To: design team
Subject: tote-handling mobile robot, kick-off

The national health supply agency is tendering for driverless robots that fetch totes from the shelves of its regional stores and bring them back. Staff do this today on foot and from ladders. Plan for 300 robots a year.

The totes stay: 600 x 400 x 280 mm, flat-ended, up to 50 kg each. One trip carries seven, 300 kg in all. They stand end-on to the aisle at 500 mm centres, with their front flush with the shelf edge and 100 mm free behind. The shelves lie 400 to 2,600 mm above the floor, on both sides. Moving a tote between any shelf and its place aboard may take 25 s.

The picking aisles are 1,000 mm wide and closed to people while robots work. The cross aisles are 2,200 mm wide and shared with staff, and the robot has to turn round there. Pipes limit its height to 4,000 mm. The upper floors limit its empty mass to 550 kg. The floors are dry indoor concrete, with humps and hollows up to 10 mm between a vehicle's end wheels.

Fully loaded, it must travel at 1.4 m/s or more and stop from full speed within 2 m in either direction. It must work three hours between charges and recharge within two. ISO 3691-4 applies.

The agency's own technicians will look after the robots, and it buys its spares by tender too:
- Bought parts that wear must be standard sizes that more than one maker sells.
- The drive that raises the totes must be replaceable on site, with the robot's tall structure left standing.
- A robot with dead controls mustn't block an aisle. Two people must be able to push it clear.

The designer's answer:

## What the aisle and the tote decide

A robot that carries seven totes is longer than a 1,000 mm aisle is wide, so it can't turn to face a shelf. The handling device has to turn instead. From the aisle's middle the shelf edge is 500 mm away and the tote's far end 1,100 mm. The next tote begins 300 mm from the middle of the one being fetched, so whatever goes in beside a tote must fit within that.

At a friction of 0.4, a 50 kg tote takes 50 x 9.81 x 0.4 = 196 N to drag. At 2.8 m up, 200 N tips with 560 N m. The empty robot, budgeted at 405 kg on a half track of 355 mm, resists with 405 x 9.81 x 0.355 = 1,410 N m. That is enough, provided the controller holds the sideways pull to 200 N on high shelves.

Adding up the pieces and the wiring gives nearer 468 kg than 405. I use the higher figure where weight hurts: 468 + 300 + 50 = 818 kg laden.

## One stack of totes behind an open mast

Two stacks side by side would need 2 x 500 mm for totes and arms alone, which fills the aisle. So there is one stack of seven trays at a 400 mm pitch. Each level holds a 280 mm tote and 60 mm of tray and beam, and leaves 60 mm of air. The floors run from 450 to 2,850 mm.

The turning fork stands ahead of the mast and the trays mostly behind it. A single mast on the middle line would block the tote's way between them, and one at the side would be twisted by every load. Two columns, 680 mm apart inside, let the tote pass and share the load.

## Drawing a tote instead of lifting it

Tines under the tote would carry 490 N about 0.8 m out, or 390 N m, and need space below every tote. I slide the tote instead, so that shelf, bed or tray always bears its weight. Two arms pass along its sides, and a finger at each tip swings in behind it.

The fork must turn inside the aisle, and its corners sweep a radius of 448 mm. An arm of one stage can't stretch 860 mm out of that length, so each has two stages of 430 mm on 15 mm ball guides, with a belt that doubles the stroke. The fingers reach 335 + 860 = 1,195 mm. The arms are 440 mm apart inside, and their outermost part in the shelf lies 262 mm from the middle.

A 6 mm ridge at each tray's mouth helps to hold the tote in a stop. Drawing 50 kg over it takes 250 to 315 N. The 400 W reach drive gives 700 N at the middle stage, which is 350 N at the fingers.

Each steel finger takes 175 N about 74 mm from its shoulder, or 13 N m. On a section of 19 x 7.6 mm that is 70 MPa. The shoulder takes the pull, so the small servo only swings the finger.

Fork and tote, about 110 kg in a 0.7 m square, have an inertia near 9 kg m². Reaching 90 degrees/s in 0.3 s takes 47 N m, and the turn drive is rated at 80. A crossed-roller bearing carries the fork, and the cables pass through its bore.

## A lift that stays level

A 25 mm screw 3 m long whirls at roughly 340 rev/min. With a 20 mm lead that is 0.11 m/s, far too slow. Two 30 mm toothed belts on one cross shaft lift both sides together at 0.52 m/s. Carriage, fork and tote come to about 135 kg, or 1,320 N, against a rated 1,750 N.

The fork hangs 546 mm ahead of the belts' pull: 110 x 9.81 x 0.546 = 589 N m. Over rollers 255 mm apart in height, on two sides, each bears 1.2 kN of its 6.5 kN. They run on ground strips of 450 HB steel, because bare aluminium would have little in hand under rolling contact.

## Keeping the drive wheels on the floor

Two driven wheels in the middle let the robot turn on the spot. Fixed rigidly between castors, they would hang free over a hollow. Sprung wheels would push the robot up, and more so when it is empty. So each wheel shares a rocker with its front castor. The pivot is 170 mm ahead of the wheel and 465 mm behind the castor, which gives the wheel 465/635 = 73% of the pivot's load, empty or full. Its 2 degrees each way follow a hump or hollow of 14 mm.

Accelerating 818 kg at 0.5 m/s² takes 409 N, and rolling takes about 160 N. That is 28 N m per wheel, and each drive is rated at 45.

## What 300 a year pays for

The columns use about 2 km of profile a year, which justifies an extrusion of their own, with roller channel, cable chamber and screw ports in one section. The frame is welded from laser-cut and sawn S235. Both mast seats are faced in one setting afterwards, so that the columns stand parallel. Covers, trays and brackets are mostly laser-cut and bent sheet, since moulds wouldn't pay. The fork's plates are 6061, laser-cut, and milled only at seats, narrow slots and mating edges. On the fork, the tote slides on routed polyethylene strips.

Servos with gearheads, belts, guides, bearings, castors, scanners and drives are bought.

## Power, cables and stopping

With the drives at their ratings, they and the 24 V converter draw 2 x 18 + 23 + 13 + 3 = 75 A. The 48 V, 40 Ah battery gives 80 A continuously.

The mast cables run in an energy chain of 100 mm bend radius. Under the fork, a loose loop takes the turn by bending. Each arm has a small chain for its finger.

Two scanners on opposite corners stop the robot before contact with anyone standing. Their windows begin 195 mm above the floor in front and 270 mm behind. The rear one looks over the 200 mm test body that ISO 3691-4 lays on the floor, and the front one catches its top 5 mm at best, so both must sit lower. A stop ramps the drives down before the contactor drops and the brakes fall in. A selector switch frees the wheel brakes through a converter of its own, ahead of the contactor.

## Building and servicing it

The welded frame gets its rear castors and electronics, then the wheel units, columns and lift drive. The carriage, with the fork already on it, is lowered between the columns before the top beam closes them. Belts, chain, battery, front and rear covers, carriage locks and trays follow.

The lift drive sits in slots that are open upward. With the carriage slung high, the covers off and the belts unclamped, it rises 115 mm and leaves to the rear. A sling alone isn't safe to reach under, so each column has a lock, an angle bent from 8 mm steel and parked behind the carriage's way. It is reached from the rear, over the empty lowest tray: its two screws come out, it moves 56 mm forward, and they go back in. The sling then sets the carriage's cheeks down on both locks, 655 mm above the floor, before anyone reaches under.

Each lock takes half of the 1,320 N, or 660 N, about 53 mm ahead of its M8 screws. These are 40 mm apart and bear 0.9 kN each. The 33 mm of steel right under the cheek, loaded 35 mm from the upright leg, would bend at 66 MPa without help from the rest, and at 131 MPa if one lock took it all. The carriage's rollers then bear 1.4 kN each. The front cover slides off forward after four screws, wherever the carriage has stopped.

## Check against the brief

The model that follows doesn't yet have the freeing of the reach brake, an outside supply for freeing brakes, the separate torque-off for lift, turn and reach, or scanners that see a person lying down. It can't be released without all four.

- **Totes and load:** met in number, with seven trays for 300 kg in all. Their strength isn't shown yet: a 50 kg tote lies 160 mm behind its beam and twists it with 490 N x 0.16 m = 78 N m, for which beam, gussets and screws have to be worked out.
- **Aisle:** met. The robot is 904 mm wide over the chain guard's lip.
- **Turning round:** met. Its corners sweep 1,932 mm of the 2,200.
- **Height:** met, 3,526 mm.
- **Shelves:** met in reach; for full totes on high shelves it stays open until their friction is known. The bed serves 357 to 2,887 mm, up to the limit sensor. At a stroke of 785 mm the fingers pass the tote's far end by 20 mm, with the pusher 15 mm short of its front. Putting a tote back takes 800 mm, and the arms' tips then use 60 of the 100 mm behind it. The arms clear the next tote by 38 mm.
- **Tote transfer in 25 s:** to be tested. The worst case is 17 s of motion at full speed, before ramps.
- **Empty mass:** met on the 468 kg estimate; to be weighed.
- **Floor:** met, 14 mm, where both sides meet the same hump or hollow. On one side only, 10 mm twists the frame by 7 mm at the pivot; to be tested.
- **Speed:** met, 1.57 m/s.
- **Stopping:** to be tested. Forward, 0.4 x 3,200 N / 818 kg = 1.56 m/s² gives 0.8 m. Reversing is held to 0.9 m/s², about the limit of the tyres' grip, and takes 1.4 m. A reaction time of 0.2 s adds 0.3 m to each.
- **Three hours of work:** to be tested. It allows 1,920 Wh / 3 h = 640 W on average.
- **Recharging:** 40 Ah / 25 A = 1.6 h; to be tested for the slow end of the charge.
- **ISO 3691-4 and pushing a dead robot:** neither is met yet. The standard isn't while lift, turn and reach can keep their torque where people may be, or while the scanners miss a person lying down, and pushing isn't while the arms are in a shelf, since only the wheel brakes can be freed; the rest is to be tested. The switch must free the reach brake too, which takes more wires up the mast and a release input on that brake's servo drive; pushing the arms home, from a ladder at high shelves, has to be tested. With a flat battery the switch frees nothing, so it also needs a socket for an outside supply. The push itself, about 160 N of rolling plus the gearheads' drag, has to be measured.
- **Standard spares:** met for belts, bearings and ball guides. For the battery, gearheads, drive wheels, castors, tyred rollers, toothed idlers, cable chains and the safety edges, which are formed to order, a second maker is still to be confirmed.
- **Lift drive replaced with the mast standing:** met. The drive comes out under the locked carriage.

There are some weak spots, and one of them must change. With 200 N of pull, a full tote on a high shelf won't move if friction exceeds 0.4. That stays open until the agency tells us how its totes slide on its shelves. Above 0.4 the controller's limit must rise, and tipping be worked out again: the drive's rated 350 N would use 980 of the 1,410 N m, and its peak of 500 N nearly all of them. The safety edges have only 6 mm of stroke. At 0.05 m/s reaction alone would take 0.05 m/s x 0.2 s = 10 mm, so where the scanners are muted the robot creeps at 0.01 m/s. That takes 2 mm and leaves the edge 4 mm to switch in, which has to be tested; docking is slow. Above 2,150 mm the energy chain stands unguarded, and below that it is open to the front. In a shared aisle it could catch a hand, so lift, turn and reach must have their torque off wherever people may be. That takes channels apart from the wheels', a fence where totes are handed over, and a safety-rated sensor for where the robot is, since the floor camera isn't one. The reach idlers clear the fork base by only 1.8 mm. Many short screws rely on locking compound. Finger guarding at the fork's belts still has to be judged on a built robot.

design.py (build123d, millimetres) builds the pieces and their assembly, and ends with product, the parts list, where each made piece names the folder of its shop programs. Its other words: bodies: what moves as one, the first standing still; joins: how the copies of a body hold; joints: a tree, each at 0 in the pose drawn; stops: copies that meet at the end of a range; couples: gears, screws, belts and cables; rolls: how it runs on the floor; order: each copy with the way it comes from, and how far; show: about six seconds of the product at work; along: threaded on before the wire is fixed; carries: the load of its use; yearly: how many are made in a year; spec: the ratings, loads, sizes and flows of such a product; turn: leaves its place by turning; drives: what moves each axis; tools: tool points with their payload; harnesses: wires and cables with their ends, holds and runs, cut to length; tolerances: datums, sizes and fits that matter, by piece. Part 1 of 6:

FILE: design.py
"""Tote-handling mobile robot: differential-drive chassis, two-column mast, turning telescopic fork and seven trays.

The origin lies on the floor under the drive axle. The fork end is -y, and the robot's left side is +x.
"""
import math
from collections import defaultdict
from contextlib import contextmanager

from build123d import *


LEFT, RIGHT, REAR, FRONT, UP, DOWN = (1, 0, 0), (-1, 0, 0), (0, 1, 0), (0, -1, 0), (0, 0, 1), (0, 0, -1)
SIDES, ENDS = {1: "left", -1: "right"}, {-1: "Front", 1: "Rear"}


def pairs(*points):
    """Each point and its mirror image across the first coordinate."""
    return [(s * p[0], *p[1:]) for p in points for s in SIDES]


def corners(a, b, about=(0, 0)):
    return [(about[0] + i * a / 2, about[1] + j * b / 2) for i in (-1, 1) for j in (-1, 1)]


def polar(radius, angle, about=(0, 0)):
    return about[0] + radius * math.cos(math.radians(angle)), about[1] + radius * math.sin(math.radians(angle))


def bolt_circle(d, count, start=0):
    return [polar(d / 2, start + 360 * k / count) for k in range(count)]


# Fasteners: ISO 261 pitches, ISO 273 clearance holes; heads as (diameter, height, key)
PITCH = {3: 0.5, 4: 0.7, 5: 0.8, 6: 1, 8: 1.25, 10: 1.5, 12: 1.75}
CLEAR = {3: 3.4, 4: 4.5, 5: 5.5, 6: 6.6, 8: 9, 10: 11, 12: 13.5, 14: 15.5}
COARSE = {4: 4.8, 5: 5.8}  # the coarse series, for the chain guard's long rows of screws
CAP_HEAD = {3: (5.5, 3, 2.5), 4: (7, 4, 3), 5: (8.5, 5, 4), 6: (10, 6, 5), 8: (13, 8, 6), 10: (16, 10, 8), 12: (18, 12, 10), 14: (21, 14, 12)}
BUTTON_HEAD = {3: (5.7, 1.65, 2), 4: (7.6, 2.2, 2.5), 5: (9.5, 2.75, 3), 6: (10.5, 3.3, 4), 8: (14, 4.4, 5)}
STANDOFF_FLATS = {3: 5.5, 4: 7, 5: 8}
WASHERS = {4: (4.3, 9, 0.8), 5: (5.3, 10, 1), 8: (8.4, 16, 1.6)}  # ISO 7089
SUNK_HEAD = 2.24  # times the thread, ISO 10642
KEYS = {16: (5, 5, 3, 22), 22: (6, 6, 3.5, 28), 25: (8, 7, 4, 56)}  # DIN 6885 by shaft: width, height, seat depth, length
END_WASHER_D, END_WASHER_T = 30, 3
EDGE_BREAK = 0.3  # every laser-cut edge is tumbled, or brushed to this radius in the flat; drawn square
LEAD_IN, TAKE_UP = 0.5, 6  # the fork's belts are tensioned in slots of this travel

# Chassis skin
BODY_W, BODY_L, BODY_R, SKIN = 880, 1780, 100, 1.5
DECK_Z, FENDER_Z, REAR_DECK_Z, MAST_CAP_Z = 155, 212, 230, 275
SEAM_Y, MAST_CAP_Y, MAST_WALL_Y, MAST_WALL_X = -108, (170, 440), 194, 285
BAND_Z, SKIRT_Z, SKIRT_Y, SKIRT_T = 65, 104, 735, 2
ARCH_Y, ARCH_W, ARCH_Z, ARCH_R = 645, 120, 90, 40
SKIRT_SCREWS, SKIRT_STEP = pairs((520, 75)), (215, 108)
BAND_SCREW_ANGLE, BAND_SCREW_Z = 16, 78  # round the front corners
FENDER_X, FENDER_KNEE_Y = (345, 415), -39
WELL_X, WELL_Y, WELL_Z, WELL_SLOPE = 172, -540, 120, 30
CORNER_AT = (355, 805)  # scanners and stop buttons, on opposite diagonals
DISH_D, DISH_DEPTH, DISH_R = 116, 36, 24.5
DISPLAY_Y, DISPLAY_SIZE, DISPLAY_STUDS = -840, (200, 30), pairs((112, 0))
GRILLE_AT, GRILLE_PITCH = (246, 82), 12
POCKET_X, POCKET_Y, POCKET_DEPTH = (318, 398), (475, 605), 30
POCKET_Z, POCKET_POSTS = REAR_DECK_Z - POCKET_DEPTH - 1, [(330, 536), (386, 536)]  # it stands on the frame, and the cover slides over it
ISOLATOR_AT, RESET_AT, RELEASE_AT = (358, 503), (341, 575), (375, 575)
SWITCH_BLOCK, ISOLATOR_BLOCK = (30, 38, 47), (64, 50, 62)
HOOD_H, HOOD_T, HOOD_W, HOOD_POST, HOOD_FOOT_D = 97, 4, 76, 36, 100
SCANNER_SCREWS, LEAD_SLOT = [(0, -22), (0, 22)], 8
SCANNER_PAD_D, SCANNER_PAD_T = 100, 3
EDGE_Z, EDGE_T = (25, 64), 16
EDGE_SCREWS, EDGE_LEAD = [(x, 50) for x in (-300, -100, 100, 300)], (140, 50)
DECK_SCREWS = pairs((380, -656))
DECK_ARM_H, DECK_TONGUES = 20, pairs((215, SEAM_Y))
MIDDLE_POSTS = pairs((290, -85), (200, 64))
REAR_POSTS, POST_W = pairs((290, 455), (278, 760)), 12

# Frame
BASE_Z, BASE_T, FRAME_INSET = 31, 5, 10
FLOOR_Z, FRAME_X = BASE_Z + BASE_T, BODY_W / 2 - FRAME_INSET
SPAR_X, SPAR_T, SPAR_Y, SPAR_Z, RAIL_T, BRACKET_T = 260, 6, 850, 148, 6, 8
SPAR_GAP = 54  # each side of the axle, for the swinging gearhead; the side rail bridges it
CROSS_TUBES, CROSS_TUBE = (-700, 100, 520), (40, 40, 3)
LACING_X, LACING_T, LACING_YS, LACING_SCREWS = 22, 2, range(-740, 541, 80), (-6, 6)
LACING_Z = FLOOR_Z + CROSS_TUBE[1] + LACING_T
CASTOR_AT, CASTOR_H, CASTOR_D, CASTOR_W, CASTOR_TRACK, CASTOR_TRAIL = (355, 635), 100, 75, 25, 37, 36
CASTOR_BOLTS, CASTOR_ROOM, BRIDGE_T = corners(60, 80), 84, 6
SEAT_Z, SEAT_T, SEAT_STOCK, SEAT_Y, SEAT_WINDOWS = 112, 14, 1, (120, 440), ((-172, -136), (-95, -15), (15, 95))

# Drive wheels and their rockers
# The frame stands on the rear castors and on two pivots. Each rocker gives 73% of its pivot's load to the drive wheel and the rest to the
# front castor: the tyres carry 2.0 kN empty, 2.3 kN laden and 3.2 kN in a laden stop, and no spring pushes the robot over.
WHEEL_D, WHEEL_W, WHEEL_X, WHEEL_BORE, WHEEL_HUB = 200, 50, 375, 22, (-29, 11)
AXLE = (0, WHEEL_D / 2)
SWING_X, SWING_T, SWING_PLAY, SWING_RANGE = 326, 12, 0.4, (-2, 2)  # the wheel follows a hump or hollow of 14 between the castors
SWING_HUB_X, SWING_HUB_D, SWING_HUB_L, SWING_BOLT_L = 320, 24, 73, 90  # its two bushes straddle the tracks of wheel and castor
SWING_PIVOT, SWING_DEPTH, SWING_NOSE_Y = (-170, AXLE[1]), 64, -580
SWING_STOP, STOP_POST_X = (-466, AXLE[1]), SWING_X - 1
SWING_TOOLING = [(-70, 0), (-400, 0)]  # holes that locate the beam on the mill and in the welding jig
CASTOR_PLATE, CASTOR_PAD_LAP = (84, 104), 35
BULKHEAD_T, BULKHEAD_AHEAD, BULKHEAD_SILL = 6, 24, 55  # one stands ahead of the pivot, and one ahead of the stop
WHEEL_SHAFT_END = WHEEL_X + WHEEL_HUB[1] - SWING_X - 1
PIN_D, LUG_T, BUSH_D = 12, 8, 14
WHEEL_HEAD_D, WHEEL_HEAD_L, WHEEL_PILOT, WHEEL_HEAD_BOLTS = 90, 95, 60, bolt_circle(76, 4, 45)
WHEEL_RATIO, LIFT_RATIO, TURN_RATIO, REACH_RATIO = 20, 20, 25, 20
MOTORS = {"Wheel": (80, 165), "Lift": (80, 185), "Turn": (60, 150), "Reach": (60, 150)}  # flange, length
MOTOR_GLANDS = (30, 12)  # power and encoder leads, from the back

# Mast
COLUMN_X, COLUMN_Y, COLUMN_W, COLUMN_D, COLUMN_WALL = 370, 310, 60, 200, 4
COLUMN_IN, COLUMN_OUT = COLUMN_X - COLUMN_W / 2, COLUMN_X + COLUMN_W / 2
FOOT_T = 20
MAST_Z = (SEAT_Z + FOOT_T, 3430)  # the energy chain's crown stays below the top
COLUMN_PORTS = [(14, -86), (14, 86), (4, -28), (4, 28)]
FOOT_BOLTS = [(x, y) for x in (-52, 44) for y in (-111, 0, 111)]
FOOT_DOWELS, DOWEL_SEAT = [(44, -55), (44, 55)], 9.97  # tight in the seat, a push fit in the foot
FOOT_SLOT = (11, 10.04)  # the second dowel only clocks the foot, so the two pitches needn't agree
LIFT_Y, LIFT_Z, IDLER_Z = 249, 172, MAST_Z[1] - 78
LIFT_RANGE, LIFT_LIMIT = (-5, 2560), 2530  # from buffer to buffer; the top tray is served at 2503, below the limit sensor
LIFT_BELT_X, LIFT_BELT_W, LIFT_TEETH = 320, 30, 26
LIFT_SHAFT_D, LIFT_SEAT_D, LIFT_SEAT_X = 25, 22, (302.5, 337)
LIFT_SLOT = 30  # spars and bracket are open upward: under the raised carriage the whole drive lifts out between the columns
LIFT_HEAD, LIFT_STAGE, LIFT_HEAD_BOLTS = 90, 60, corners(66, 66)
FLANGE_TILT, FLANGE_SPAN, FLANGE_T = 50, 99, 14  # UCFL205
ROLLER_D, ROLLER_W, ROLLER_BORE, ROLLER_X, ROLLER_PLAY = 40, 11, 15, 353, 0.05  # track roller LR202
ROLLER_SEAT, TRACK_PLAY = ROLLER_BORE + 0.01, 0.4  # m5; each side, for the extrusion's tolerance
STRIP_W, STRIP_T, STRIP_L, STRIP_X, STRIP_Z, STRIP_LEAD = 15, 8, 2900, 360, 230, 45  # ground bars, in rebates that are open toward the middle
STRIP_YS = [LIFT_Y + s * (ROLLER_D / 2 + TRACK_PLAY + STRIP_T / 2) for s in SIDES]
STRIP_SCREWS = range(20, STRIP_L, 190)  # from the lower end
STRIP_HOLE = 5  # for M4; wider than ISO 273 coarse, so that all sixteen screws go in with the strip against its wall
STRIP_HOLE_ZONE = 0.6  # position; one bushed template of the full length drills both strips and columns
YOKE_GAP, YOKE_LEG, YOKE_T, YOKE_TOP, YOKE_SCREWS = 37, 10, 30, 62, pairs((11, 0))
BUFFER_D, BUFFER_H, BUFFER_STUD, LOW_BUFFER, TOP_BUFFER = 50, 50, (10, 28), (290, 146), (297, 316)
BUFFER_SEAT_T = 15  # the laden carriage at full speed brings 18 J and sinks the pair 15; it has 21 to the covers
CABLE_IN_Z, CABLE_OUT_Z, CABLE_HOLE = 168, 1760, 30
TOP_BEAM_T, TOP_BEAM_H = 6, 56
GUARD_X, GUARD_Y, GUARD_Z, GUARD_T = 440, (138, 372), (277, 2100), 3
GUARD_SCREWS = [(392, z) for z in range(330, 2100, 430)]
GUARD_STAYS, SPARE_HOLES = [(360, z) for z in range(705, 2100, 450)], [(8, 2993), (-18, 2967)]
NIP_X, NIP_Y, NIP_Z, NIP_SCREWS = (292.5, COLUMN_IN - 2 * SKIN), (203, 365), 211, [(298, 232), (324, 232)]
GUARD_CAP, GUARD_CAP_X, GUARD_CAP_SCREWS = (15, 234, 50), 450.5, (175, 335)
RATING_AT, RATING_SIZE = (260, 462), (120, 78)
MAST_CHAIN = (32, 25, 100, 30)  # width, height, bend radius, link pitch
CHAIN_X, CHAIN_Y, CHAIN_BEND_Z, CHAIN_MOVING_Z, CHAIN_FIXED_Z = 419, 237.5, 2030, 555, 1950
ANCHOR_SCREWS = [(308, CHAIN_FIXED_Z - 12), (308, CHAIN_FIXED_Z - 42)]
BELTS = {8: (0.7, 2.6, 5.4, 3.7), 5: (0.57, 1.4, 3, 2.1)}  # HTD by pitch: pitch line over the tips, back, groove width and depth

# Trays
TRAY_Z, TRAY_PITCH, TRAY_COUNT, TRAY_T = 450, 400, 7, 1.5
TRAY_LEVELS = [TRAY_Z + k * TRAY_PITCH for k in range(TRAY_COUNT)]
BEAM_Y, BEAM_W, BEAM_DROP, BEAM_PLAY = 370, 40, 40, 0.5  # the gussets are tightened with a gauge between the columns
TRAY_X, TRAY_MOUTH_X, TRAY_RIM, TRAY_HORN = 215, 280, 25, (60, 45)  # the flared rims rise to a horn at the mouth: its length and height
TRAY_Y, TRAY_FLARE_Y = (-142, 512), (-122, 30)  # from the beam's middle
TRAY_BACK_Y, TRAY_BACK_H, TRAY_BACK_TAB, STIFFENER_Y, RIB_X = 488, 40, 20, (270, 340), 115
RIB_Y = TRAY_Y[0] + 2  # the ribs run up to the ridge, which bears a tote as it passes
TRAY_PAD = (33, 50, 4)
RIDGE_H, RIDGE_RAMP, LIP_ANGLE, LIP_L = 6, 15, 35, 13
TRAY_STOP_Y, TRAY_STOP_W = 470, 360
GUSSET_L, GUSSET_W, GUSSET_T, GUSSET_HOLE = 60, 36, 6, 35
LOCK_Z, LOCK_L, LOCK_W, LOCK_T, LOCK_LEG = 610, 84, 50, 8, (-35, 45)  # on the gussets' rib, between the two lowest trays
LOCK_SHIFT, LOCK_SCREWS = 56, (-20, 20)  # moved forward by this much, it stands under the carriage's cheek
TOTE, TOTE_Y, TOTE_RISE, TOTE_TILT, TOTE_LEAN = (400, 600, 280), 530, RIDGE_H + 4, 0.75, 4

# Carriage
CHEEK_X, CHEEK_T, CARRIAGE_Z = 292, 10, (SEAT_Z + BUFFER_SEAT_T + BUFFER_H - LIFT_RANGE[0], 560)
CHEEK_OUT = CHEEK_X + CHEEK_T
CARRIAGE_TUBE, CARRIAGE_TUBE_Y = (80, 60, 5), 140  # its wall takes the outriggers' moment
CHEEK_STEP_Z, OUTRIGGER_Z = 242, (146, CARRIAGE_Z[0] + CARRIAGE_TUBE[1])  # over the nip guards and the well's floor
ROLLER_LEVELS, STUD_D, STUD_SPIGOT = (275, 530), 32, 16
ROLLERS = [(LIFT_Y + s * (TRACK_PLAY - ROLLER_PLAY), z) for s, z in zip(SIDES, ROLLER_LEVELS)]  # the fork's weight keeps each on one strip
SIDE_ROLLER_D, SIDE_ROLLER_W, SIDE_ROLLER_PLAY, SIDE_BLOCK_Y, SIDE_BLOCK_H = 35, 20, 0.3, (304, 317), 30
SIDE_ROLLER_X = COLUMN_IN - SIDE_ROLLER_D / 2 - SIDE_ROLLER_PLAY
JAW_X, JAW_Z, JAW_L, JAW_T, JAW_SCREWS = (283, 338), 410, 104, 10, [(294, z) for z in (-39, -13, 13, 39)]
JAW_BACK, JAW_TEETH, JAW_RELIEF = 12, JAW_L // 8, 6  # grooved all along, so that it ends between two of the belt's teeth
OUTRIGGER_X, OUTRIGGER_T, PLATFORM_Z, PLATFORM_T = 150, 10, 198, 8
OUTRIGGER_COPE = 4  # how far its root reaches round the tube's corners
LIMIT_LEVELS = (ROLLER_LEVELS[0], ROLLER_LEVELS[1] + SIDE_BLOCK_H / 2 + LIFT_LIMIT)  # parked, and too high
CHEEK_GROMMET = (160, 268)
UPRIGHT_W, UPRIGHT_Y, UPRIGHT_Z, UPRIGHT_T = 70, (108, 142), (274, 752), 3
UPRIGHT_SCREWS, CHAIN_PLATE_SCREWS = [(129, z) for z in (225, 260, 516, 546)], [(134, 300), (134, 490)]
JUNCTION_Z, JUNCTION_SIZE, JUNCTION_SCREWS = 600, (58, 62, 145), corners(20, 20, (0, 125))

# Fork; lengths along it are counted from the turn axis, toward its mouth
TURN_Y, TURN_RANGE = -330, 95
RING_D, RING_OD, RING_H, RING_PITCH = 80, 165, 22, 124  # crossed roller bearing
RING_SEAT, RING_INNER_BOLTS, RING_OUTER_BOLTS = RING_OD + 0.15, bolt_circle(97, 10), bolt_circle(148, 10)
LOOM_D, LOOM_Z, LOOM_CLIP_Y, LOOM_BRACKET_Y, LOOM_BRACKET_SCREWS = 11, 170, 20, 58, RING_INNER_BOLTS[2:4]
CLIP_T, CLIP_EAR = 2, 15
DRUM_TEETH, PINION_TEETH, DRUM_D, DRUM_H, DRUM_WEB, TURN_BELT_W = 110, 22, 284, 54, 14, 20
DRUM_BOLTS = bolt_circle(220, 6, 30)
PINION_SPAN, PINION_ANGLE = 180, 243
PINION_AT = polar(PINION_SPAN, PINION_ANGLE)
TURN_BELT_Z = PLATFORM_Z + DRUM_H - TURN_BELT_W / 2 - 1
DRUM_CLAMP, DRUM_CLAMP_Z, DRUM_CLAMP_SCREWS = (6, 96, 50), 3, pairs((20, 11))  # opposite the pinion, where the belt never lifts
DOG_AT, DOG_D, DOG_L, HOME_AT, HOME_FLAG_L = (110, 0), 30, 44, (-110, 0), 40
TURN_BUFFER, STOP_BLOCK, STOP_BLOCK_SCREWS, TURN_BUFFER_Z = (25, 20), (34, 20, 27), pairs((10, 0)), 14
TURN_STOPS = {s: Rot(0, 0, s * TURN_RANGE) * Pos(DOG_AT) * Rot(0, 0, s * 15) * Pos(0, s * (DOG_D / 2 + TURN_BUFFER[1] + STOP_BLOCK[1] / 2)) for s in SIDES}
FORK_HEAD, FORK_STAGE, FORK_HEAD_BOLTS, FORK_PILOT, FORK_SHAFT_D = 62, 70, corners(48, 48), 40, 16
PINION_BOLTS = [(PINION_AT[0] + x, PINION_AT[1] + y) for x, y in FORK_HEAD_BOLTS]
SHIELD_SCREWS = [polar(s * 20, PINION_ANGLE + 90, polar(PINION_SPAN + 52, PINION_ANGLE)) for s in SIDES]
FORK_Z, FORK_T, FORK_Y = 275, 10, (-195, 340)
HOUSING_X, HOUSING_TIP_X, HOUSING_Y, HOUSING_TIP_Y, HOUSING_Z = 355, 279, 265, 350, (260, 563)
HOUSING_SCREWS, SIDE_SCREWS = (-250, 0, 250), (-175, -60, 60, 190, 320)
BED_Z, BED_T, BED_X, BED_Y, BED_LIP = 345, 2, 212, (-346, 390), 25
BED_POSTS, WEAR_X, WEAR_T = pairs((192, -110), (192, 160), (192, 325)), (140, 210), 12
WEAR_END, WEAR_RAMP = BED_Y[1] - 5, (45, 10)
ARM_X, ARM_T, ARM_Z, ARM_Y = 220, 6, (385, 540), (-338, 360)
GUIDE_H, GUIDE_Z, GUIDE_L, GUIDE_PITCH, BLOCK_SCREWS = 16, 410, 680, 40, corners(25, 25)  # MGN15H
ARM_RIB_Z, ARM_RIB_T, ARM_RIB_W, ARM_RIB_Y, ARM_RIB_SCREWS = 496, 8, 30, (-320, 330), range(-305, 330, 78)
GUIDE_HOLES = [(k - 8) * GUIDE_PITCH for k in range(17)]
MIDDLE_X, MIDDLE_T, MIDDLE_Z, STAGE_Y = ARM_X + ARM_T + GUIDE_H, 8, (388, 430), 345
SIDE_X, SIDE_T = MIDDLE_X + MIDDLE_T + GUIDE_H, 8
STAGE_X, STROKE, OVERRUN = MIDDLE_X + MIDDLE_T / 2, 430, 3  # each stage runs this far, and a little further to its buffers
STAGE_RANGE, BLOCK_L = (-OVERRUN, STROKE + OVERRUN), 58.8
FIXED_BLOCKS, ARM_BLOCKS = (130, 300), (-300, -130)
STAGE_BUFFER, ARM_BUFFER = (6, 16, 8), (4, 9, 8)  # bore, diameter, height
REACH_Y, REACH_IDLER_Y, REACH_Z, REACH_TEETH, REACH_BELT_W = -310, 305, 310, 40, 15
REACH_HEAD_X, REACH_FEET = -150, [(-212, -180), (-212, -145)]
JOURNAL_D, JOURNAL_OD, JOURNAL_W = 12, 24, 6  # bearing 6901
JOURNAL_SEAT, JOURNAL_FIT, JOURNAL_X = JOURNAL_OD - 0.01, JOURNAL_D + 0.005, SIDE_X - 0.25  # M7 and k5; the shaft's shoulders stand off
DOUBLER_Y, DOUBLER_Z, DOUBLER_SEAT_Z, DOUBLER_TEETH = (-336, 309), 452, 440, 14
DOUBLER_BRIDGE_Z, DOUBLER_PIN, DOUBLER_PIN_SEAT = (463, 471), (5, 40), 4.98
SHOE, SHOE_SCREWS, SHOE_HANGERS, CLAMP_T = (36, 40, 8), pairs((13, 0)), [(0, -11), (0, 11)], 5
DRIVE_SHOES, ARM_SHOE_Y, FIXED_SHOE_Y, TAKE_UP_SHOE_Y = (-240, -195), -272, 245, 200  # each belt end has a shoe, and whole teeth lie between them
PUSHER, PUSHER_AT, PUSHER_PORTS, PAD_T, PAD_SCREWS = (20, 84), (-320, 409), (-27, 27), 10, (-150, 150)
FINGER_X, FINGER_Y, FINGER_Z, FINGER_L, FINGER_T = 241, 335, 520, 100, 7.6  # it laps 25 of the end face of a tote that lies against the other arm
FINGER_BLOCK, FINGER_BLOCK_SCREWS, FINGER_MOTOR_SCREWS = (36, 36, 12), (-12, 12), pairs((8.5, 0))
FINGER_PLAY, SHOULDER_T, SHOULDER_SCREWS = 0.05, 10, [(16, -10), (16, 10)]
FINGER_SHAFT_HOLE = 8  # the servo's shaft runs clear in the block, and its end in the shoulder
FINGER_BLOCK_X, FINGER_BLOCK_Y = ARM_X + ARM_T - FINGER_X, FINGER_Y - FINGER_PLAY - FINGER_BLOCK[2]
TOTE_PLAY = FINGER_Y - (PUSHER_AT[0] + PUSHER[0] / 2 + PAD_T) - TOTE[1] - TOTE_LEAN  # between pusher and fingers
TOTE_TRAVEL, FIRST_TRAY_LIFT = 2 * STROKE - TOTE_PLAY, TRAY_Z + TOTE_RISE - BED_Z - WEAR_T
ARM_CHAIN = (16, 12, 33, 20)
ARM_CHAIN_Z, ARM_BEND_Y, ARM_MOVING_Y, ARM_FIXED_Y = 515, -290, -240, 170
CHAIN_WALL, CHAIN_END_L, CHAIN_SCREW = 1.5, 24, 12
CHAIN_FOOT = 9
CHAIN_ENDS = {MAST_CHAIN: (LOOM_D, 6.5, CHAIN_FOOT), ARM_CHAIN: (4, 0, 0)}  # the strain relief's bore, its place off the middle, the foot under it
CHAIN_THREADS = {MAST_CHAIN: (5, 9, 10), ARM_CHAIN: (3, 5.5, 8)}  # in the end links: size, place off the middle, depth
SHELF_Y, SHELF_L, CARRIER_Y = -50, 510, ARM_MOVING_Y + CHAIN_SCREW
SHELF_SCREWS, CARRIER_SCREWS = [(SHELF_Y + y, 488) for y in (-200, 0, 200)], [(CARRIER_Y + y, 527) for y in (-10, 10)]
SIDE_GROMMETS = [(250, 482), (215, 309)]
ARMS_IN_AT, FLAG_X, SENSOR_GAP = (-236, 543), 260, 2

# Electric units: length, depth, height, sockets in a row, rows
UNITS = {"Servo drive": (140, 90, 40, 5, 1), "Safety controller": (260, 95, 58, 10, 2), "Computer": (180, 100, 55, 6, 1),
         "Converter": (110, 80, 40, 4, 1), "Contactor": (70, 55, 60, 1, 1), "Fork drive": (110, 56, 32, 5, 1),
         "Brake chopper": (140, 90, 45, 1, 1), "Sounder": (50, 40, 56, 1, 1), "Pick camera": (80, 36, 40, 1, 1),
         "Release converter": (60, 40, 30, 1, 1), "Charge fuse": (60, 40, 30, 2, 1)}
RELEASE_SOCKET = (42, 30)  # 24 V here opens a servo drive's brake, whether the drive lives or not
UNIT_X, UNIT_EAR = 135, 3
PLATE_Z, PLATE_T, PLATE_X, PLATE_Y, PLATE_FEET = 50, 4, 240, (-665, -90), pairs((100, -650), (100, -105))
FRONT_UNITS = [("Servo drive", 1, -200), ("Servo drive", -1, -200), ("Safety controller", 1, -480), ("Converter", -1, -365), ("Computer", -1, -550)]
REAR_UNITS = [("Servo drive", 1, 400), ("Contactor", -1, 435), ("Brake chopper", 1, 225)]
FORK_DRIVE_X, FORK_DRIVE_Y, PICK_CAMERA_Y = 125, 85, 304
TOTE_SENSOR_AT, MOUTH_SENSOR_AT = (120, 265), (100, FINGER_Y + 20)  # a tote that is fully aboard covers the first, and not the second
PLACE_SENSOR_AT, PLACE_SENSOR_TILT, PLACE_SLOT_Y = (-100, 315), 25, (340, 380)  # it looks out under that tote's edge, at any tote on the tray or shelf
SENSOR_SCREWS = pairs((18, 0))
SOUNDER_AT, CAMERA_SCREWS, STRAP_AT = (205, -822), [(0, -60), (0, 60)], (-50, -840)
CAMERA_LIFT = 65  # the lens is 105 above the floor, and sees 120 x 80
RAIL_WINDOW, BASE_WINDOW = (56, 68), (72, 100)  # every ray from its 40 ring light to that field passes
BYPASS_X, BYPASS_Y = 42, (-48, 76)  # both trunks go round it
LACING = {y: BYPASS_X if BYPASS_Y[0] < y < BYPASS_Y[1] else LACING_X for y in LACING_YS}
BATTERY, BATTERY_Y, BATTERY_TRAY_T, BATTERY_SOCKETS = (400, 250, 170), 705, 2, (160, -150, -90)  # load, charge, data
BATTERY_PLAY, BATTERY_PAD, BATTERY_PAD_GAP = 1, (380, 50, 5), 3.5
BATTERY_SOCKET_Z, BATTERY_SCREWS = 120, pairs((222, BATTERY_Y - 18), (222, BATTERY_Y + 18))
CHARGE_Y, CHARGE_Z, CHARGE_SIZE, CHARGE_SCREWS = 856, 130, (120, 60), pairs((48, 0))
POWER_BOARD, POWER_BOARD_AT, POWER_BOARD_HOLES = (150, 240), (-165, 250), [*corners(140, 230), *corners(140, 80), (-25, -68), (-25, 62), (28, 110)]
FORK_BOARD, FORK_BOARD_AT, FORK_BOARD_HOLES = (150, 70), (0, 205), corners(140, 60)
POWER_ROWS = {"J3": -80, "J4": -104, "J5": -16, "J6": 14, "J7": 60, "J8": -56}  # its outlets, along its length
FORK_PORTS = {"J1": (0, -24), "J2": (44, -24), "J3": (-44, -24), "J4": (0, 25), "J5": (58, 0), "J6": (-58, 0), "J7": (48, 25), "J8": (-22, -24),
              "J10": (28, 27), "J11": (40, 10), "J12": (-62, 13)}
COVER_TIES = {-1: {"front stop": (200, -775, REAR), "front scanner": (-200, -775, REAR), "front plug": (0, -730, LEFT)},  # under the decks
              1: {"rear stop": (-200, 850, REAR), "rear end": (150, 850, REAR), "rear scanner": (228, 720, LEFT), "rear side": (228, 590, LEFT),
                  "rear plug": (150, 460, LEFT)}}
CHOPPER_TIES = {"right floor": (-52, 180), "left floor": (52, 152)}  # its leads pass under the cable rail and ahead of the lift bracket
COVER_PLUGS = {-1: (0, -670, -8), 1: (150, 400, -8)}
BOARD_T, BOARD_LIFT, SENSOR_L, TIE_H = 1.6, 10, 24, 6


def tip_radius(teeth, pitch):
    return round(teeth * pitch / math.tau - BELTS[pitch][0], 1)


DRIVE_SHOE_Z = REACH_Z + tip_radius(REACH_TEETH, 5) + BELTS[5][1]
STAGE_STOPS = [(y + end - s * (SHOE[1] + STAGE_BUFFER[1]) / 2, DRIVE_SHOE_Z + 4) for s, y, end in zip(SIDES, DRIVE_SHOES, STAGE_RANGE)]
ARM_STOPS = [(y + end - s * (BLOCK_L + ARM_BUFFER[1]) / 2, GUIDE_Z - 14) for s, y, end in zip(SIDES, ARM_BLOCKS, STAGE_RANGE)]
JAW_Y = LIFT_Y - tip_radius(LIFT_TEETH, 8) - BELTS[8][1]


# ---------------------------------------------------------------- Sketch and feature helpers

def facing(origin, normal, x_dir=None):
    return Plane(origin, x_dir or (REAR if abs(normal[0]) > 0.5 else LEFT), normal)


def aim(origin, normal=UP, x_dir=None):
    return facing(origin, normal, x_dir).location


def rect(x0, x1, y0, y1, r=0, mode=Mode.ADD):
    with Locations(((x0 + x1) / 2, (y0 + y1) / 2)):
        if r:
            RectangleRounded(abs(x1 - x0), abs(y1 - y0), r, mode=mode)
        else:
            Rectangle(abs(x1 - x0), abs(y1 - y0), mode=mode)


def outline(points, r=0, mode=Mode.ADD):
    face = Face(Wire.make_polygon(points))
    add(face.fillet_2d(r, face.vertices()) if r else face, mode=mode)


def symmetric(half):
    return [*half, *[(-x, y) for x, y in reversed(half)]]


def dots(d, points, mode=Mode.SUBTRACT):
    with Locations(*points):
        Circle(d / 2, mode=mode)


def take_up_slots(width, points, angle=0):
    with Locations(*points):
        SlotCenterToCenter(TAKE_UP, width, angle, mode=Mode.SUBTRACT)


def body_plan(grow=0):
    RectangleRounded(BODY_W + 2 * grow, BODY_L + 2 * grow, BODY_R + grow)


def wrap(r1, r2, span, mode=Mode.ADD):
    """The outline round two circles, the first at the origin and the second at x = span."""
    lean = math.degrees(math.acos((r1 - r2) / span))
    a, b, c, d = polar(r1, lean), polar(r1, -lean), polar(r2, -lean, (span, 0)), polar(r2, lean, (span, 0))
    add(Face(Wire([Edge.make_three_point_arc(a, (-r1, 0), b), Edge.make_line(b, c),
                   Edge.make_three_point_arc(c, (span + r2, 0), d), Edge.make_line(d, a)])), mode=mode)


def belt_groove():
    """ISO 13050 H8M, sunk toward -x: a round root whose flanks open into R1 tips."""
    r, depth = BELTS[8][2] / 2, BELTS[8][3]
    tip = depth - r
    with BuildSketch() as groove:
        with BuildLine():
            ThreePointArc((-tip, r), (-depth, 0), (-tip, -r))
            for s in SIDES:
                RadiusArc((0, s * (r + tip)), (-tip, s * r), s * tip)
            Polyline((0, r + tip), (1, r + tip), (1, -r - tip), (0, -r - tip))
        make_face()
    return groove.sketch


def folded(points, t, r):
    """The section of a bent sheet: one face follows the points, and the metal lies to their left."""
    near = [Vector(p) for p in points]
    normals = [Vector(UP).cross(b - a).normalized() for a, b in zip(near, near[1:])]
    far = [p + (m + n) * (t / (1 + m.dot(n))) for p, m, n in zip(near, normals[:1] + normals, normals + normals[-1:])]
    face = Face(Wire.make_polygon(near + far[::-1]))
    for p, q, m, n in zip(near[1:], far[1:], normals, normals[1:]):
        for corner, radius in zip((p, q) if m.cross(n).Z > 0 else (q, p), (r + t, r)):
            face = face.fillet_2d(radius, [face.vertices().sort_by_distance(corner)[0]])
    add(face)


def flange(face, a, b, angle, leaf, t, r):
    """Bends a leaf off the left of the edge a-b of a flat that lies on the plane face. leaf: its length, or its outline."""
    a, b = Vector(a), Vector(b)
    width, pivot = (b - a).length, t + r if angle > 0 else -r
    edge = face.location * Plane(a, b - a, UP).location
    section = Face(Wire.make_polygon([(0, 0, 0), (width, 0, 0), (width, 0, t), (0, 0, t)]))
    beyond = edge * Pos(0, 0, pivot) * Rot(angle, 0, 0) * Pos(0, 0, -pivot)
    points = leaf if isinstance(leaf, list) else [(0, 0), (width, 0), (width, leaf), (0, leaf)]
    add([edge * Solid.revolve(section, abs(angle), Axis((0, 0, pivot), LEFT if angle > 0 else RIGHT)),
         beyond * Solid.extrude(Face(Wire.make_polygon(points)), (0, 0, t))])


def block(x0, x1, y0, y1, z0, z1, mode=Mode.ADD):
    with Locations(((x0 + x1) / 2, (y0 + y1) / 2, (z0 + z1) / 2)):
        Box(abs(x1 - x0), abs(y1 - y0), abs(z1 - z0), mode=mode)


def boss(d, z0, z1, points=((0, 0),), on=Plane.XY, mode=Mode.ADD):
    with Locations(*[on.location * Pos(x, y, (z0 + z1) / 2) for x, y in points]):
        Cylinder(d / 2, abs(z1 - z0), mode=mode)


def holes(d, z0, z1, points=((0, 0),), on=Plane.XY):
    boss(d, z0, z1, points, on, Mode.SUBTRACT)


def sunk_holes(thread, depth, points, on):
    with Locations(*[on.location * Pos(x, y) for x, y in points]):
        CounterSinkHole(CLEAR[thread] / 2, SUNK_HEAD * thread / 2, depth, 90)


def blind_threads(thread, depth, points, on):
    """Tapped to depth below the plane, and drilled three pitches further."""
    holes(thread, -depth, 0, points, on)
    holes(thread - PITCH[thread], -depth - 3 * PITCH[thread], 0, points, on)


def turned(profile, mode=Mode.ADD):
    """Revolves (radius, z) points about z."""
    revolve(Face(Wire.make_polygon([(r, 0, z) for r, z in profile])), Axis.Z, mode=mode)


def hexagon(flats, z0, z1, mode=Mode.ADD):
    points = [(*polar(flats / math.sqrt(3), 60 * k), z0) for k in range(6)]
    extrude(Face(Wire.make_polygon(points)), z1 - z0, UP, mode=mode)


def keyed_bore(d, z0, z1):
    width, height, depth, _ = KEYS[d]
    holes(d, z0, z1)
    block(0, d / 2 + height - depth + 0.3, -width / 2, width / 2, z0, z1, Mode.SUBTRACT)


def key_place(d, z):
    return aim((d / 2 - KEYS[d][2], 0, z), LEFT, UP)


def key_top(d):
    return d / 2 - KEYS[d][2] + KEYS[d][1]


def chain_screws(chain):
    """Across and along an energy chain's end link."""
    return pairs((CHAIN_THREADS[chain][1], CHAIN_SCREW))


def unit_place(s, y, z, x=UNIT_X):
    """An electric unit on side s, with its sockets toward the middle."""
    return aim((s * x, y, z), UP, (0, -s, 0))


def unit_screws(name, place):
    length, depth = UNITS[name][:2]
    return [tuple((place * Pos(s * (length / 2 + 8), depth / 2)).position)[:2] for s in SIDES]


def unit_sockets(name):
    length, _, height, count, rows = UNITS[name]
    return [((k - (count - 1) / 2) * length / count, 20 + 22 * row) for row in range(rows) for k in range(count)]


SOUNDER_PLACE = aim((*SOUNDER_AT, FLOOR_Z), UP, RIGHT)
PICK_CAMERA_PLACE = Pos(0, PICK_CAMERA_Y, FORK_Z)
RELEASE_CONVERTER_PLACE = Pos(0, -UNITS["Release converter"][1] / 2, BRIDGE_T)  # on the left castor bridge
CHARGE_FUSE_PLACE = Pos(510, 130) * Rot(0, 0, 180)  # inside the right spar, terminals up


# ---------------------------------------------------------------- Frame

def make_base_plate():
    units = [p for name, s, y in REAR_UNITS for p in unit_screws(name, unit_place(s, y, 0))]
    swept = CASTOR_ROOM - 2
    with BuildPart() as part:
        with BuildSketch():
            body_plan(-FRAME_INSET)
            for s in SIDES:
                rect(s * (WHEEL_X - 33), s * (WHEEL_X + 33), -96, 96, 8, Mode.SUBTRACT)
                for y in (-CASTOR_AT[1], CASTOR_AT[1]):
                    rect(s * (CASTOR_AT[0] - swept), s * BODY_W, y - swept, y + swept, 20, Mode.SUBTRACT)
                rect(s * (SPAR_X + 25), s * (FRAME_X - 25), SEAT_Y[0] + 30, SEAT_Y[1] - 10, 25, Mode.SUBTRACT)  # way in to weld the mast seat
                rect(s * (SPAR_X + 20), s * (FRAME_X - 20), SWING_STOP[0] + 55, SWING_PIVOT[0] - 70, 25, Mode.SUBTRACT)  # dirt falls out under the rocker
            rect(-225, 225, PLATE_Y[0] + 30, PLATE_Y[1] - 30, 30, Mode.SUBTRACT)  # the electronics plate is cooled from below
            rect(-175, 175, BATTERY_Y - 105, BATTERY_Y + 105, 30, Mode.SUBTRACT)
            rect(STRAP_AT[0] - 16, STRAP_AT[0] + 16, STRAP_AT[1] - 4, STRAP_AT[1] + 4, 3, Mode.SUBTRACT)
            with Locations(*MIDDLE_POSTS, *REAR_POSTS, *POCKET_POSTS):
                Rectangle(POST_W + 0.3, POST_W + 0.3, mode=Mode.SUBTRACT)
            RectangleRounded(*BASE_WINDOW, 6, mode=Mode.SUBTRACT)  # the floor camera's view
            dots(5, [*BATTERY_SCREWS, *PLATE_FEET, (STRAP_AT[0], STRAP_AT[1] + 18)])
            dots(4, units + CAMERA_SCREWS + unit_screws("Sounder", SOUNDER_PLACE))
            with Locations(POWER_BOARD_AT):
                dots(3, POWER_BOARD_HOLES)
        extrude(amount=BASE_T)
    return part.part


def make_spar():
    top = REAR_DECK_Z - 4
    with BuildPart() as part:
        with BuildSketch():
            outline([(SPAR_GAP, FLOOR_Z), (SPAR_Y, FLOOR_Z), (SPAR_Y, BAND_Z), (SKIRT_Y, SPAR_Z), (500, SPAR_Z), (440, top), (202, top), (202, SPAR_Z),
                     (SPAR_GAP, SPAR_Z)], 4)
            rect(310, 420, 136, 196, 20, Mode.SUBTRACT)
            dots(LIFT_SLOT, [(LIFT_Y, LIFT_Z)])
            rect(LIFT_Y - LIFT_SLOT / 2, LIFT_Y + LIFT_SLOT / 2, LIFT_Z, top, mode=Mode.SUBTRACT)
            dots(4, unit_screws("Charge fuse", CHARGE_FUSE_PLACE))
            dots(CLEAR[14], [polar(s * FLANGE_SPAN / 2, FLANGE_TILT, (LIFT_Y, LIFT_Z)) for s in SIDES])
        extrude(amount=SPAR_T)
    return part.part


def make_front_spar():
    with BuildPart() as part:
        with BuildSketch():
            outline([(-SPAR_Y, FLOOR_Z), (-SPAR_GAP, FLOOR_Z), (-SPAR_GAP, SPAR_Z), (-SKIRT_Y, SPAR_Z), (-SPAR_Y, BAND_Z)], 4)
            for y in (-575, -420, -275, -130):
                rect(y - 50, y + 50, 62, 122, 20, Mode.SUBTRACT)
        extrude(amount=SPAR_T)
    return part.part


def make_side_rail():
    end = CASTOR_AT[1] - CASTOR_ROOM
    with BuildPart() as part:
        with BuildSketch():
            rect(-end, end, BASE_Z, SPAR_Z, 3)
            dots(36, [AXLE])  # access to the screws of wheel, pivot and stop
            dots(24, [SWING_PIVOT, SWING_STOP])
            for y in (-385, -275):
                rect(y - 42, y + 42, 62, 122, 20, Mode.SUBTRACT)
            dots(5, SKIRT_SCREWS)
        extrude(amount=RAIL_T)
    return part.part


def box_tube(size, length):
    w, h, wall = size
    with BuildPart() as part:
        with BuildSketch():
            RectangleRounded(w, h, 2 * wall)
            RectangleRounded(w - 2 * wall, h - 2 * wall, wall, mode=Mode.SUBTRACT)
        extrude(amount=length / 2, both=True)
    return part.part


def make_cross_tube():
    tube = box_tube(CROSS_TUBE, 2 * (SPAR_X - SPAR_T))
    with BuildPart() as part:
        add(tube)
        holes(3, -CROSS_TUBE[1], 0, [(0, x) for x in LACING_SCREWS], Plane.XZ)
    return part.part


def make_cable_rail():
    """The power trunk is tied along its right side and the signal trunk along its left."""
    with BuildPart() as part:
        with BuildSketch():
            rect(-LACING_X - 16, LACING_X + 16, LACING_YS[0] - 12, LACING_YS[-1] + 12, 6)
            rect(-BYPASS_X - 16, BYPASS_X + 16, *BYPASS_Y, 6)
            with Locations(*pairs(*[(x + dx, y) for y, x in LACING.items() for dx in (-7, 7)])):
                SlotOverall(12, 5, rotation=90, mode=Mode.SUBTRACT)
            dots(CLEAR[3], [(x, y) for x in LACING_SCREWS for y in CROSS_TUBES])
            dots(10, CAMERA_SCREWS)  # the floor camera's standoffs and its view
            RectangleRounded(*RAIL_WINDOW, 8, mode=Mode.SUBTRACT)
        extrude(amount=LACING_T)
    return part.part


def make_castor_bridge():
    leg = FLOOR_Z - CASTOR_H
    with BuildPart() as part:
        with BuildSketch(Plane.YZ.offset(SPAR_X - CASTOR_AT[0])):
            folded([(-CASTOR_ROOM, leg), (-CASTOR_ROOM, 0), (CASTOR_ROOM, 0), (CASTOR_ROOM, leg)], BRIDGE_T, 12)
        extrude(amount=FRAME_X - SPAR_X)
        holes(CLEAR[8], 0, BRIDGE_T, CASTOR_BOLTS)
        holes(4, 0, BRIDGE_T, unit_screws("Release converter", RELEASE_CONVERTER_PLACE))
    return part.part


def mast_seat(s, stock=0):
    """Its top lies on z = 0. Both seats are faced in one setting of the welded frame, so that the columns stand parallel."""
    with BuildPart() as part:
        with BuildSketch(Plane.XY.offset(-SEAT_T)):
            rect(SPAR_X - COLUMN_X, FRAME_X - COLUMN_X, SEAT_Y[0] - COLUMN_Y, SEAT_Y[1] - COLUMN_Y)
            for y0, y1 in SEAT_WINDOWS:
                rect(-36, 28, y0, y1, 12, Mode.SUBTRACT)
            dots(12, FOOT_BOLTS)
            dots(DOWEL_SEAT, FOOT_DOWELS)
            dots(BUFFER_STUD[0], [(LOW_BUFFER[0] - COLUMN_X, LOW_BUFFER[1] - COLUMN_Y)])
        extrude(amount=SEAT_T + stock)
        if s < 0:
            mirror(about=Plane.YZ, mode=Mode.REPLACE)
    return part.part


def make_left_mast_seat():
    return mast_seat(1)


def make_right_mast_seat():
    return mast_seat(-1)


def make_bulkhead():
    """It ties spar and side rail together and carries the front deck; the rocker dips through its slot."""
    x0, x1, top = SWING_X - 2, SWING_X + SWING_T + 2, DECK_Z - SKIN
    with BuildPart() as part:
        with BuildSketch():
            outline([(SPAR_X, FLOOR_Z), (FRAME_X, FLOOR_Z), (FRAME_X, top), (x1, top), (x1, BULKHEAD_SILL), (x0, BULKHEAD_SILL), (x0, top), (SPAR_X, top)], 3)
        extrude(amount=BULKHEAD_T / 2, both=True)
    return part.part


def make_swing_lug():
    foot = FLOOR_Z - SWING_PIVOT[1]
    with BuildPart() as part:
        with BuildSketch():
            outline([(-BULKHEAD_AHEAD, foot), (45, foot), (15, 20), (-BULKHEAD_AHEAD, 20)], 3)
            dots(PIN_D, [(0, 0)])
        extrude(amount=LUG_T)
    return part.part


def make_stop_post():
    """The head of its screw stands in the swing arm's slot, and ends droop and bump."""
    foot = FLOOR_Z - SWING_STOP[1]
    with BuildPart() as part:
        with BuildSketch():
            outline([(-BULKHEAD_AHEAD, foot), (30, foot), (15, 18), (-BULKHEAD_AHEAD, 18)], 3)
            dots(12, [(0, 0)])
        extrude(amount=SWING_T)
    return part.part


def make_lift_bracket():
    with BuildPart() as part:
        with BuildSketch():
            outline(symmetric([(75, FLOOR_Z - LIFT_Z), (46, -46), (46, 46)]), 3)
            dots(44, [(0, 0)])
            rect(-LIFT_SLOT / 2, LIFT_SLOT / 2, 0, LIFT_HEAD, mode=Mode.SUBTRACT)
            dots(CLEAR[8], LIFT_HEAD_BOLTS)
        extrude(amount=BRACKET_T)
    return part.part


def make_charge_post():
    with BuildPart() as part:
        with BuildSketch():
            rect(-CHARGE_SIZE[0] / 2, CHARGE_SIZE[0] / 2, FLOOR_Z - CHARGE_Z, 20, 3)
            dots(5, CHARGE_SCREWS)
        extrude(amount=BASE_T)
    return part.part


def make_edge_carrier():
    end, t = BODY_L / 2 - FRAME_INSET, 3
    with BuildPart() as part:
        with BuildSketch(Plane.XY.offset(FLOOR_Z)):
            folded([(-FRAME_X, -SKIRT_Y), (-FRAME_X, -end), (FRAME_X, -end), (FRAME_X, -SKIRT_Y)], t, BODY_R - FRAME_INSET - t)
        extrude(amount=EDGE_Z[1] - FLOOR_Z)
        holes(CLEAR[5], end - t, end, EDGE_SCREWS, Plane.XZ)
        holes(14, end - t, end, [EDGE_LEAD], Plane.XZ)
    return part.part


def cover_post(length):
    with BuildPart() as part:
        block(-POST_W / 2, POST_W / 2, -POST_W / 2, POST_W / 2, -length, 0)
        blind_threads(5, 12, [(0, 0)], Plane.XY)
    return part.part


def make_deck_arm():
    """It reaches from the spar over the front castor to the deck's screw."""
    with BuildPart() as part:
        block(SPAR_X - DECK_SCREWS[0][0], 10, -POST_W / 2, POST_W / 2, -DECK_ARM_H, 0)
        blind_threads(5, 12, [(0, 0)], Plane.XY)
    return part.part


def make_deck_post():
    return cover_post(DECK_Z - SKIN - BASE_Z)


def make_rear_post():
    return cover_post(REAR_DECK_Z - SKIN - BASE_Z)


def make_pocket_post():
    return cover_post(POCKET_Z - SKIN - BASE_Z)


def make_band_lug():
    """It stands on the edge carrier, behind the band, which lies on z = 0."""
    with BuildPart() as part:
        block(-POST_W / 2, POST_W / 2, EDGE_Z[1] - BAND_SCREW_Z, 10, -POST_W, 0)
        holes(4, -POST_W, 0)
    return part.part

def make_battery_tray():
    y = BATTERY[1] / 2 + BATTERY_TRAY_T + BATTERY_PLAY
    with BuildPart() as part:
        with BuildSketch(Plane.YZ):
            folded([(-y, 30), (-y, 0), (y, 0), (y, 30)], BATTERY_TRAY_T, 2)
        extrude(amount=BATTERY[0] / 2 - 5, both=True)
    return part.part


def make_battery_strap():
    x, top = BATTERY[0] / 2 + BATTERY_PLAY, BATTERY[2] + BATTERY_TRAY_T + BATTERY_PAD_GAP
    with BuildPart() as part:
        with BuildSketch(Plane.XZ):
            folded([(-x - 36, 0), (-x, 0), (-x, top), (x, top), (x, 0), (x + 36, 0)], BATTERY_TRAY_T, 2)
        extrude(amount=30, both=True)
        holes(CLEAR[5], 0, BATTERY_TRAY_T, [(x, y - BATTERY_Y) for x, y in BATTERY_SCREWS])
    return part.part


def make_electronics_plate():
    with BuildPart() as part:
        with BuildSketch():
            rect(-PLATE_X, PLATE_X, *PLATE_Y, 8)
            dots(CLEAR[5], PLATE_FEET)
            dots(4, [p for name, s, y in FRONT_UNITS for p in unit_screws(name, unit_place(s, y, 0))])
        extrude(amount=PLATE_T)
    return part.part


def circuit_board(size, fixings):
    with BuildPart() as part:
        with BuildSketch():
            Rectangle(*size)
            dots(3.2, fixings)
        extrude(amount=BOARD_T)
    return part.part


def make_power_board():
    return circuit_board(POWER_BOARD, POWER_BOARD_HOLES)


def make_fork_board():
    return circuit_board(FORK_BOARD, FORK_BOARD_HOLES)


# ---------------------------------------------------------------- Rockers

def make_swing_arm():
    """The rocker's beam, about the wheel's axle; its nose rises over the swivelling castor."""
    pivot, stop = [Vector(p) - Vector(AXLE) for p in (SWING_PIVOT, SWING_STOP)]
    droop, bump = [pivot + (stop - pivot).rotate(Axis.Z, -angle) for angle in SWING_RANGE]
    head, h, nose = CAP_HEAD[12][0], SWING_DEPTH / 2, SWING_NOSE_Y
    with BuildPart() as part:
        with BuildSketch():
            outline([(nose, -12), (stop.X - 40, -h), (pivot.X, -h), (24, -46), (45, -24), (45, 24), (24, 46), (pivot.X, h), (stop.X - 40, h), (nose, 24)], 8)
            with Locations((droop + bump) / 2):
                SlotOverall((droop - bump).length + head, head + 1, 90, mode=Mode.SUBTRACT)
            dots(WHEEL_PILOT, [(0, 0)])
            dots(CLEAR[6], [*WHEEL_HEAD_BOLTS, *SWING_TOOLING])
            dots(SWING_HUB_D + 0.3, [pivot])
        extrude(amount=SWING_T)
    return part.part


def make_castor_pad():
    """About the front castor's swivel; its forked tail is welded to both sides of the rocker's nose."""
    (w, length), beam, nose = CASTOR_PLATE, SWING_X - CASTOR_AT[0], SWING_NOSE_Y + CASTOR_AT[1]
    tail = nose + CASTOR_PAD_LAP
    with BuildPart() as part:
        with BuildSketch():
            outline([(-w / 2, -length / 2), (w / 2, -length / 2), (w / 2, length / 2), (0, tail), (-w / 2, tail)], 5)
            rect(beam - 0.15, beam + SWING_T + 0.15, nose, tail, mode=Mode.SUBTRACT)
            dots(CLEAR[8], CASTOR_BOLTS)
        extrude(amount=SWING_T / 2, both=True)
    return part.part


def make_swing_hub():
    with BuildPart() as part:
        boss(SWING_HUB_D, 0, SWING_HUB_L)
        chamfer(part.edges().filter_by(GeomType.CIRCLE), LEAD_IN)
        holes(BUSH_D, 0, SWING_HUB_L)
    return part.part


# ---------------------------------------------------------------- Chassis covers

def scanner_place(s):
    """s = -1 on the front deck, 1 on the rear deck; it looks out over its corner."""
    return aim((s * CORNER_AT[0], s * CORNER_AT[1], DECK_Z if s < 0 else REAR_DECK_Z), UP, (-s, s, 0))


def band_screw_place(s):
    """On the outside of the front band's corner, with y up."""
    x, y = polar(1, -BAND_SCREW_ANGLE)
    return aim((s * (BODY_W / 2 - BODY_R + BODY_R * x), BODY_R - BODY_L / 2 + BODY_R * y, BAND_SCREW_Z), (s * x, y, 0), (-y, s * x, 0))


def deck_corners(s):
    dots(DISH_D, [(-s * CORNER_AT[0], s * CORNER_AT[1])])
    dots(18, [(s * CORNER_AT[0], s * CORNER_AT[1])])
    dots(CLEAR[4], [tuple((scanner_place(s) * Pos(p)).position)[:2] for p in SCANNER_SCREWS])


def make_front_deck():
    with BuildPart() as part:
        with BuildSketch():
            body_plan()
            rect(-BODY_W, BODY_W, SEAM_Y - 1, BODY_L, mode=Mode.SUBTRACT)
            rect(-WELL_X, WELL_X, WELL_Y, 0, mode=Mode.SUBTRACT)
            deck_corners(-1)
            dots(CLEAR[5], DECK_SCREWS)
            with Locations((0, DISPLAY_Y)):
                RectangleRounded(*DISPLAY_SIZE, 10, mode=Mode.SUBTRACT)
                dots(4, DISPLAY_STUDS)
        extrude(amount=SKIN)
    return part.part


def make_front_band():
    x, y = BODY_W / 2, BODY_L / 2
    with BuildPart() as part:
        with BuildSketch(Plane.XY.offset(BAND_Z)):
            folded([(-x, SEAM_Y - 1), (-x, -y), (x, -y), (x, SEAM_Y - 1)], SKIN, BODY_R - SKIN)
        extrude(amount=DECK_Z - SKIN - BAND_Z)
        block(-BODY_W, BODY_W, -SKIRT_Y, 0, 0, SKIRT_Z, Mode.SUBTRACT)
        for s in SIDES:
            holes(CLEAR[4], -2 * SKIN, SKIN, on=Plane(band_screw_place(s)))
        with BuildSketch(Plane.XZ.offset(y)):  # the sounder's grille
            with Locations(GRILLE_AT), GridLocations(GRILLE_PITCH, GRILLE_PITCH, 4, 2):
                RectangleRounded(9, 9, 1)
        extrude(amount=-SKIN, mode=Mode.SUBTRACT)
    return part.part


def make_deck_well():
    """The carriage and its cable loop dip into it. It is open at the back, so that the front cover slides out from under the parked carriage."""
    wall = DECK_Z - WELL_Z - 2 * SKIN
    x, run = WELL_X - SKIN, (wall + SKIN) / math.tan(math.radians(WELL_SLOPE))
    y0, y1 = WELL_Y + run, SEAM_Y - 1
    ramp = (wall + SKIN * math.cos(math.radians(WELL_SLOPE))) / math.sin(math.radians(WELL_SLOPE))
    span = y1 - y0 - 2
    with BuildPart() as part:
        block(-x, x, y0, y1, 0, SKIN)
        flange(Plane.XY, (x - 1, y0), (1 - x, y0), WELL_SLOPE, ramp, SKIN, SKIN)
        flange(Plane.XY, (-x, y0 + 2), (-x, y1), 90, [(0, 0), (span, 0), (span, wall), (-run, wall), (-run, wall - 3), (0, 2)], SKIN, SKIN)
        flange(Plane.XY, (x, y1), (x, y0 + 2), 90, [(0, 0), (span, 0), (span, 2), (span + run, wall - 3), (span + run, wall), (0, wall)], SKIN, SKIN)
    return part.part


def make_deck_tongue():
    """Under the front deck's rear edge, it tucks under the middle deck"""
    with BuildPart() as part:
        with BuildSketch(Plane.YZ):
            folded([polar(12, -20, (14, 0)), (14, 0), (-30, 0)], SKIN, SKIN)
        extrude(amount=25, both=True)
    return part.part


def make_stop_dish():
    with BuildPart() as part:
        with BuildSketch(Plane.XZ):
            folded([(22.3 / 2, -SKIN), (DISH_D / 2 + SKIN, -SKIN), (DISH_D / 2 + SKIN, DISH_DEPTH)], SKIN, DISH_R)  # IEC 60947-5-1 hole
        revolve(axis=Axis.Z)
    return part.part


def make_middle_deck():
    wall_y = MAST_WALL_Y - SKIN
    with BuildPart() as part:
        with BuildSketch():
            outline(symmetric([(BODY_W / 2, SEAM_Y + 1), (BODY_W / 2, MAST_CAP_Y[0] - 0.5), (COLUMN_OUT, MAST_CAP_Y[0] - 0.5),
                               (COLUMN_OUT, wall_y - 6), (MAST_WALL_X, wall_y - 6), (MAST_WALL_X, wall_y)]))
            for s in SIDES:
                rect(s * (FENDER_X[0] + SKIN), s * (FENDER_X[1] - SKIN), -95, 95, 3, Mode.SUBTRACT)
            dots(BUFFER_D + 14, pairs(LOW_BUFFER))  # the rubber bulges
            dots(CLEAR[5], MIDDLE_POSTS)
        extrude(amount=SKIN)
        flange(Plane.XY, (-MAST_WALL_X, wall_y), (MAST_WALL_X, wall_y), 90, REAR_DECK_Z - DECK_Z - 2 * SKIN, SKIN, SKIN)
        flange(Plane.XY, (WELL_X - 2, SEAM_Y + 1), (2 - WELL_X, SEAM_Y + 1), -90, DECK_Z - WELL_Z - 3 * SKIN, SKIN, SKIN)  # closes the front deck's well
    return part.part


def make_fender():
    """Its flat top lies on z = 0, and the ramp begins at y = 0."""
    x, length = (FENDER_X[1] - FENDER_X[0]) / 2 - 2 * SKIN, MAST_CAP_Y[0] - 0.5 - FENDER_KNEE_Y
    wall, slope = FENDER_Z - DECK_Z - 2 * SKIN, math.radians(41)
    ramp, run = (wall + SKIN * math.cos(slope)) / math.sin(slope), wall / math.tan(slope) + 4
    span = length - 2
    with BuildPart() as part:
        block(-x, x, 0, length, 0, SKIN)
        flange(Plane.XY, (x, 0), (-x, 0), -math.degrees(slope),
               [(0, 0), (2 * x, 0), (2 * x, 3), (2 * x + 1, 3), (2 * x + 1, ramp), (-1, ramp), (-1, 3), (0, 3)], SKIN, SKIN)
        flange(Plane.XY, (-x, 2), (-x, length), -90, [(0, 0), (span, 0), (span, wall), (-run, wall), (-6, 2), (0, 2)], SKIN, SKIN)
        flange(Plane.XY, (x, length), (x, 2), -90, [(0, 0), (span, 0), (span, 2), (span + 6, 2), (span + run, wall), (0, wall)], SKIN, SKIN)
    return part.part


def make_rear_deck():
    with BuildPart() as part:
        with BuildSketch():
            body_plan()
            rect(-BODY_W, BODY_W, -BODY_L, MAST_CAP_Y[1], mode=Mode.SUBTRACT)
            outline(symmetric([(MAST_WALL_X, MAST_WALL_Y), (MAST_WALL_X, 348), (COLUMN_IN - 2, 348), (COLUMN_IN - 2, 414),
                               (BODY_W / 2 - SKIN, 414), (BODY_W / 2 - SKIN, MAST_CAP_Y[1])]))
            rect(*POCKET_X, *POCKET_Y, 4, Mode.SUBTRACT)
            deck_corners(1)
            dots(CLEAR[5], REAR_POSTS)
        extrude(amount=SKIN)
    return part.part
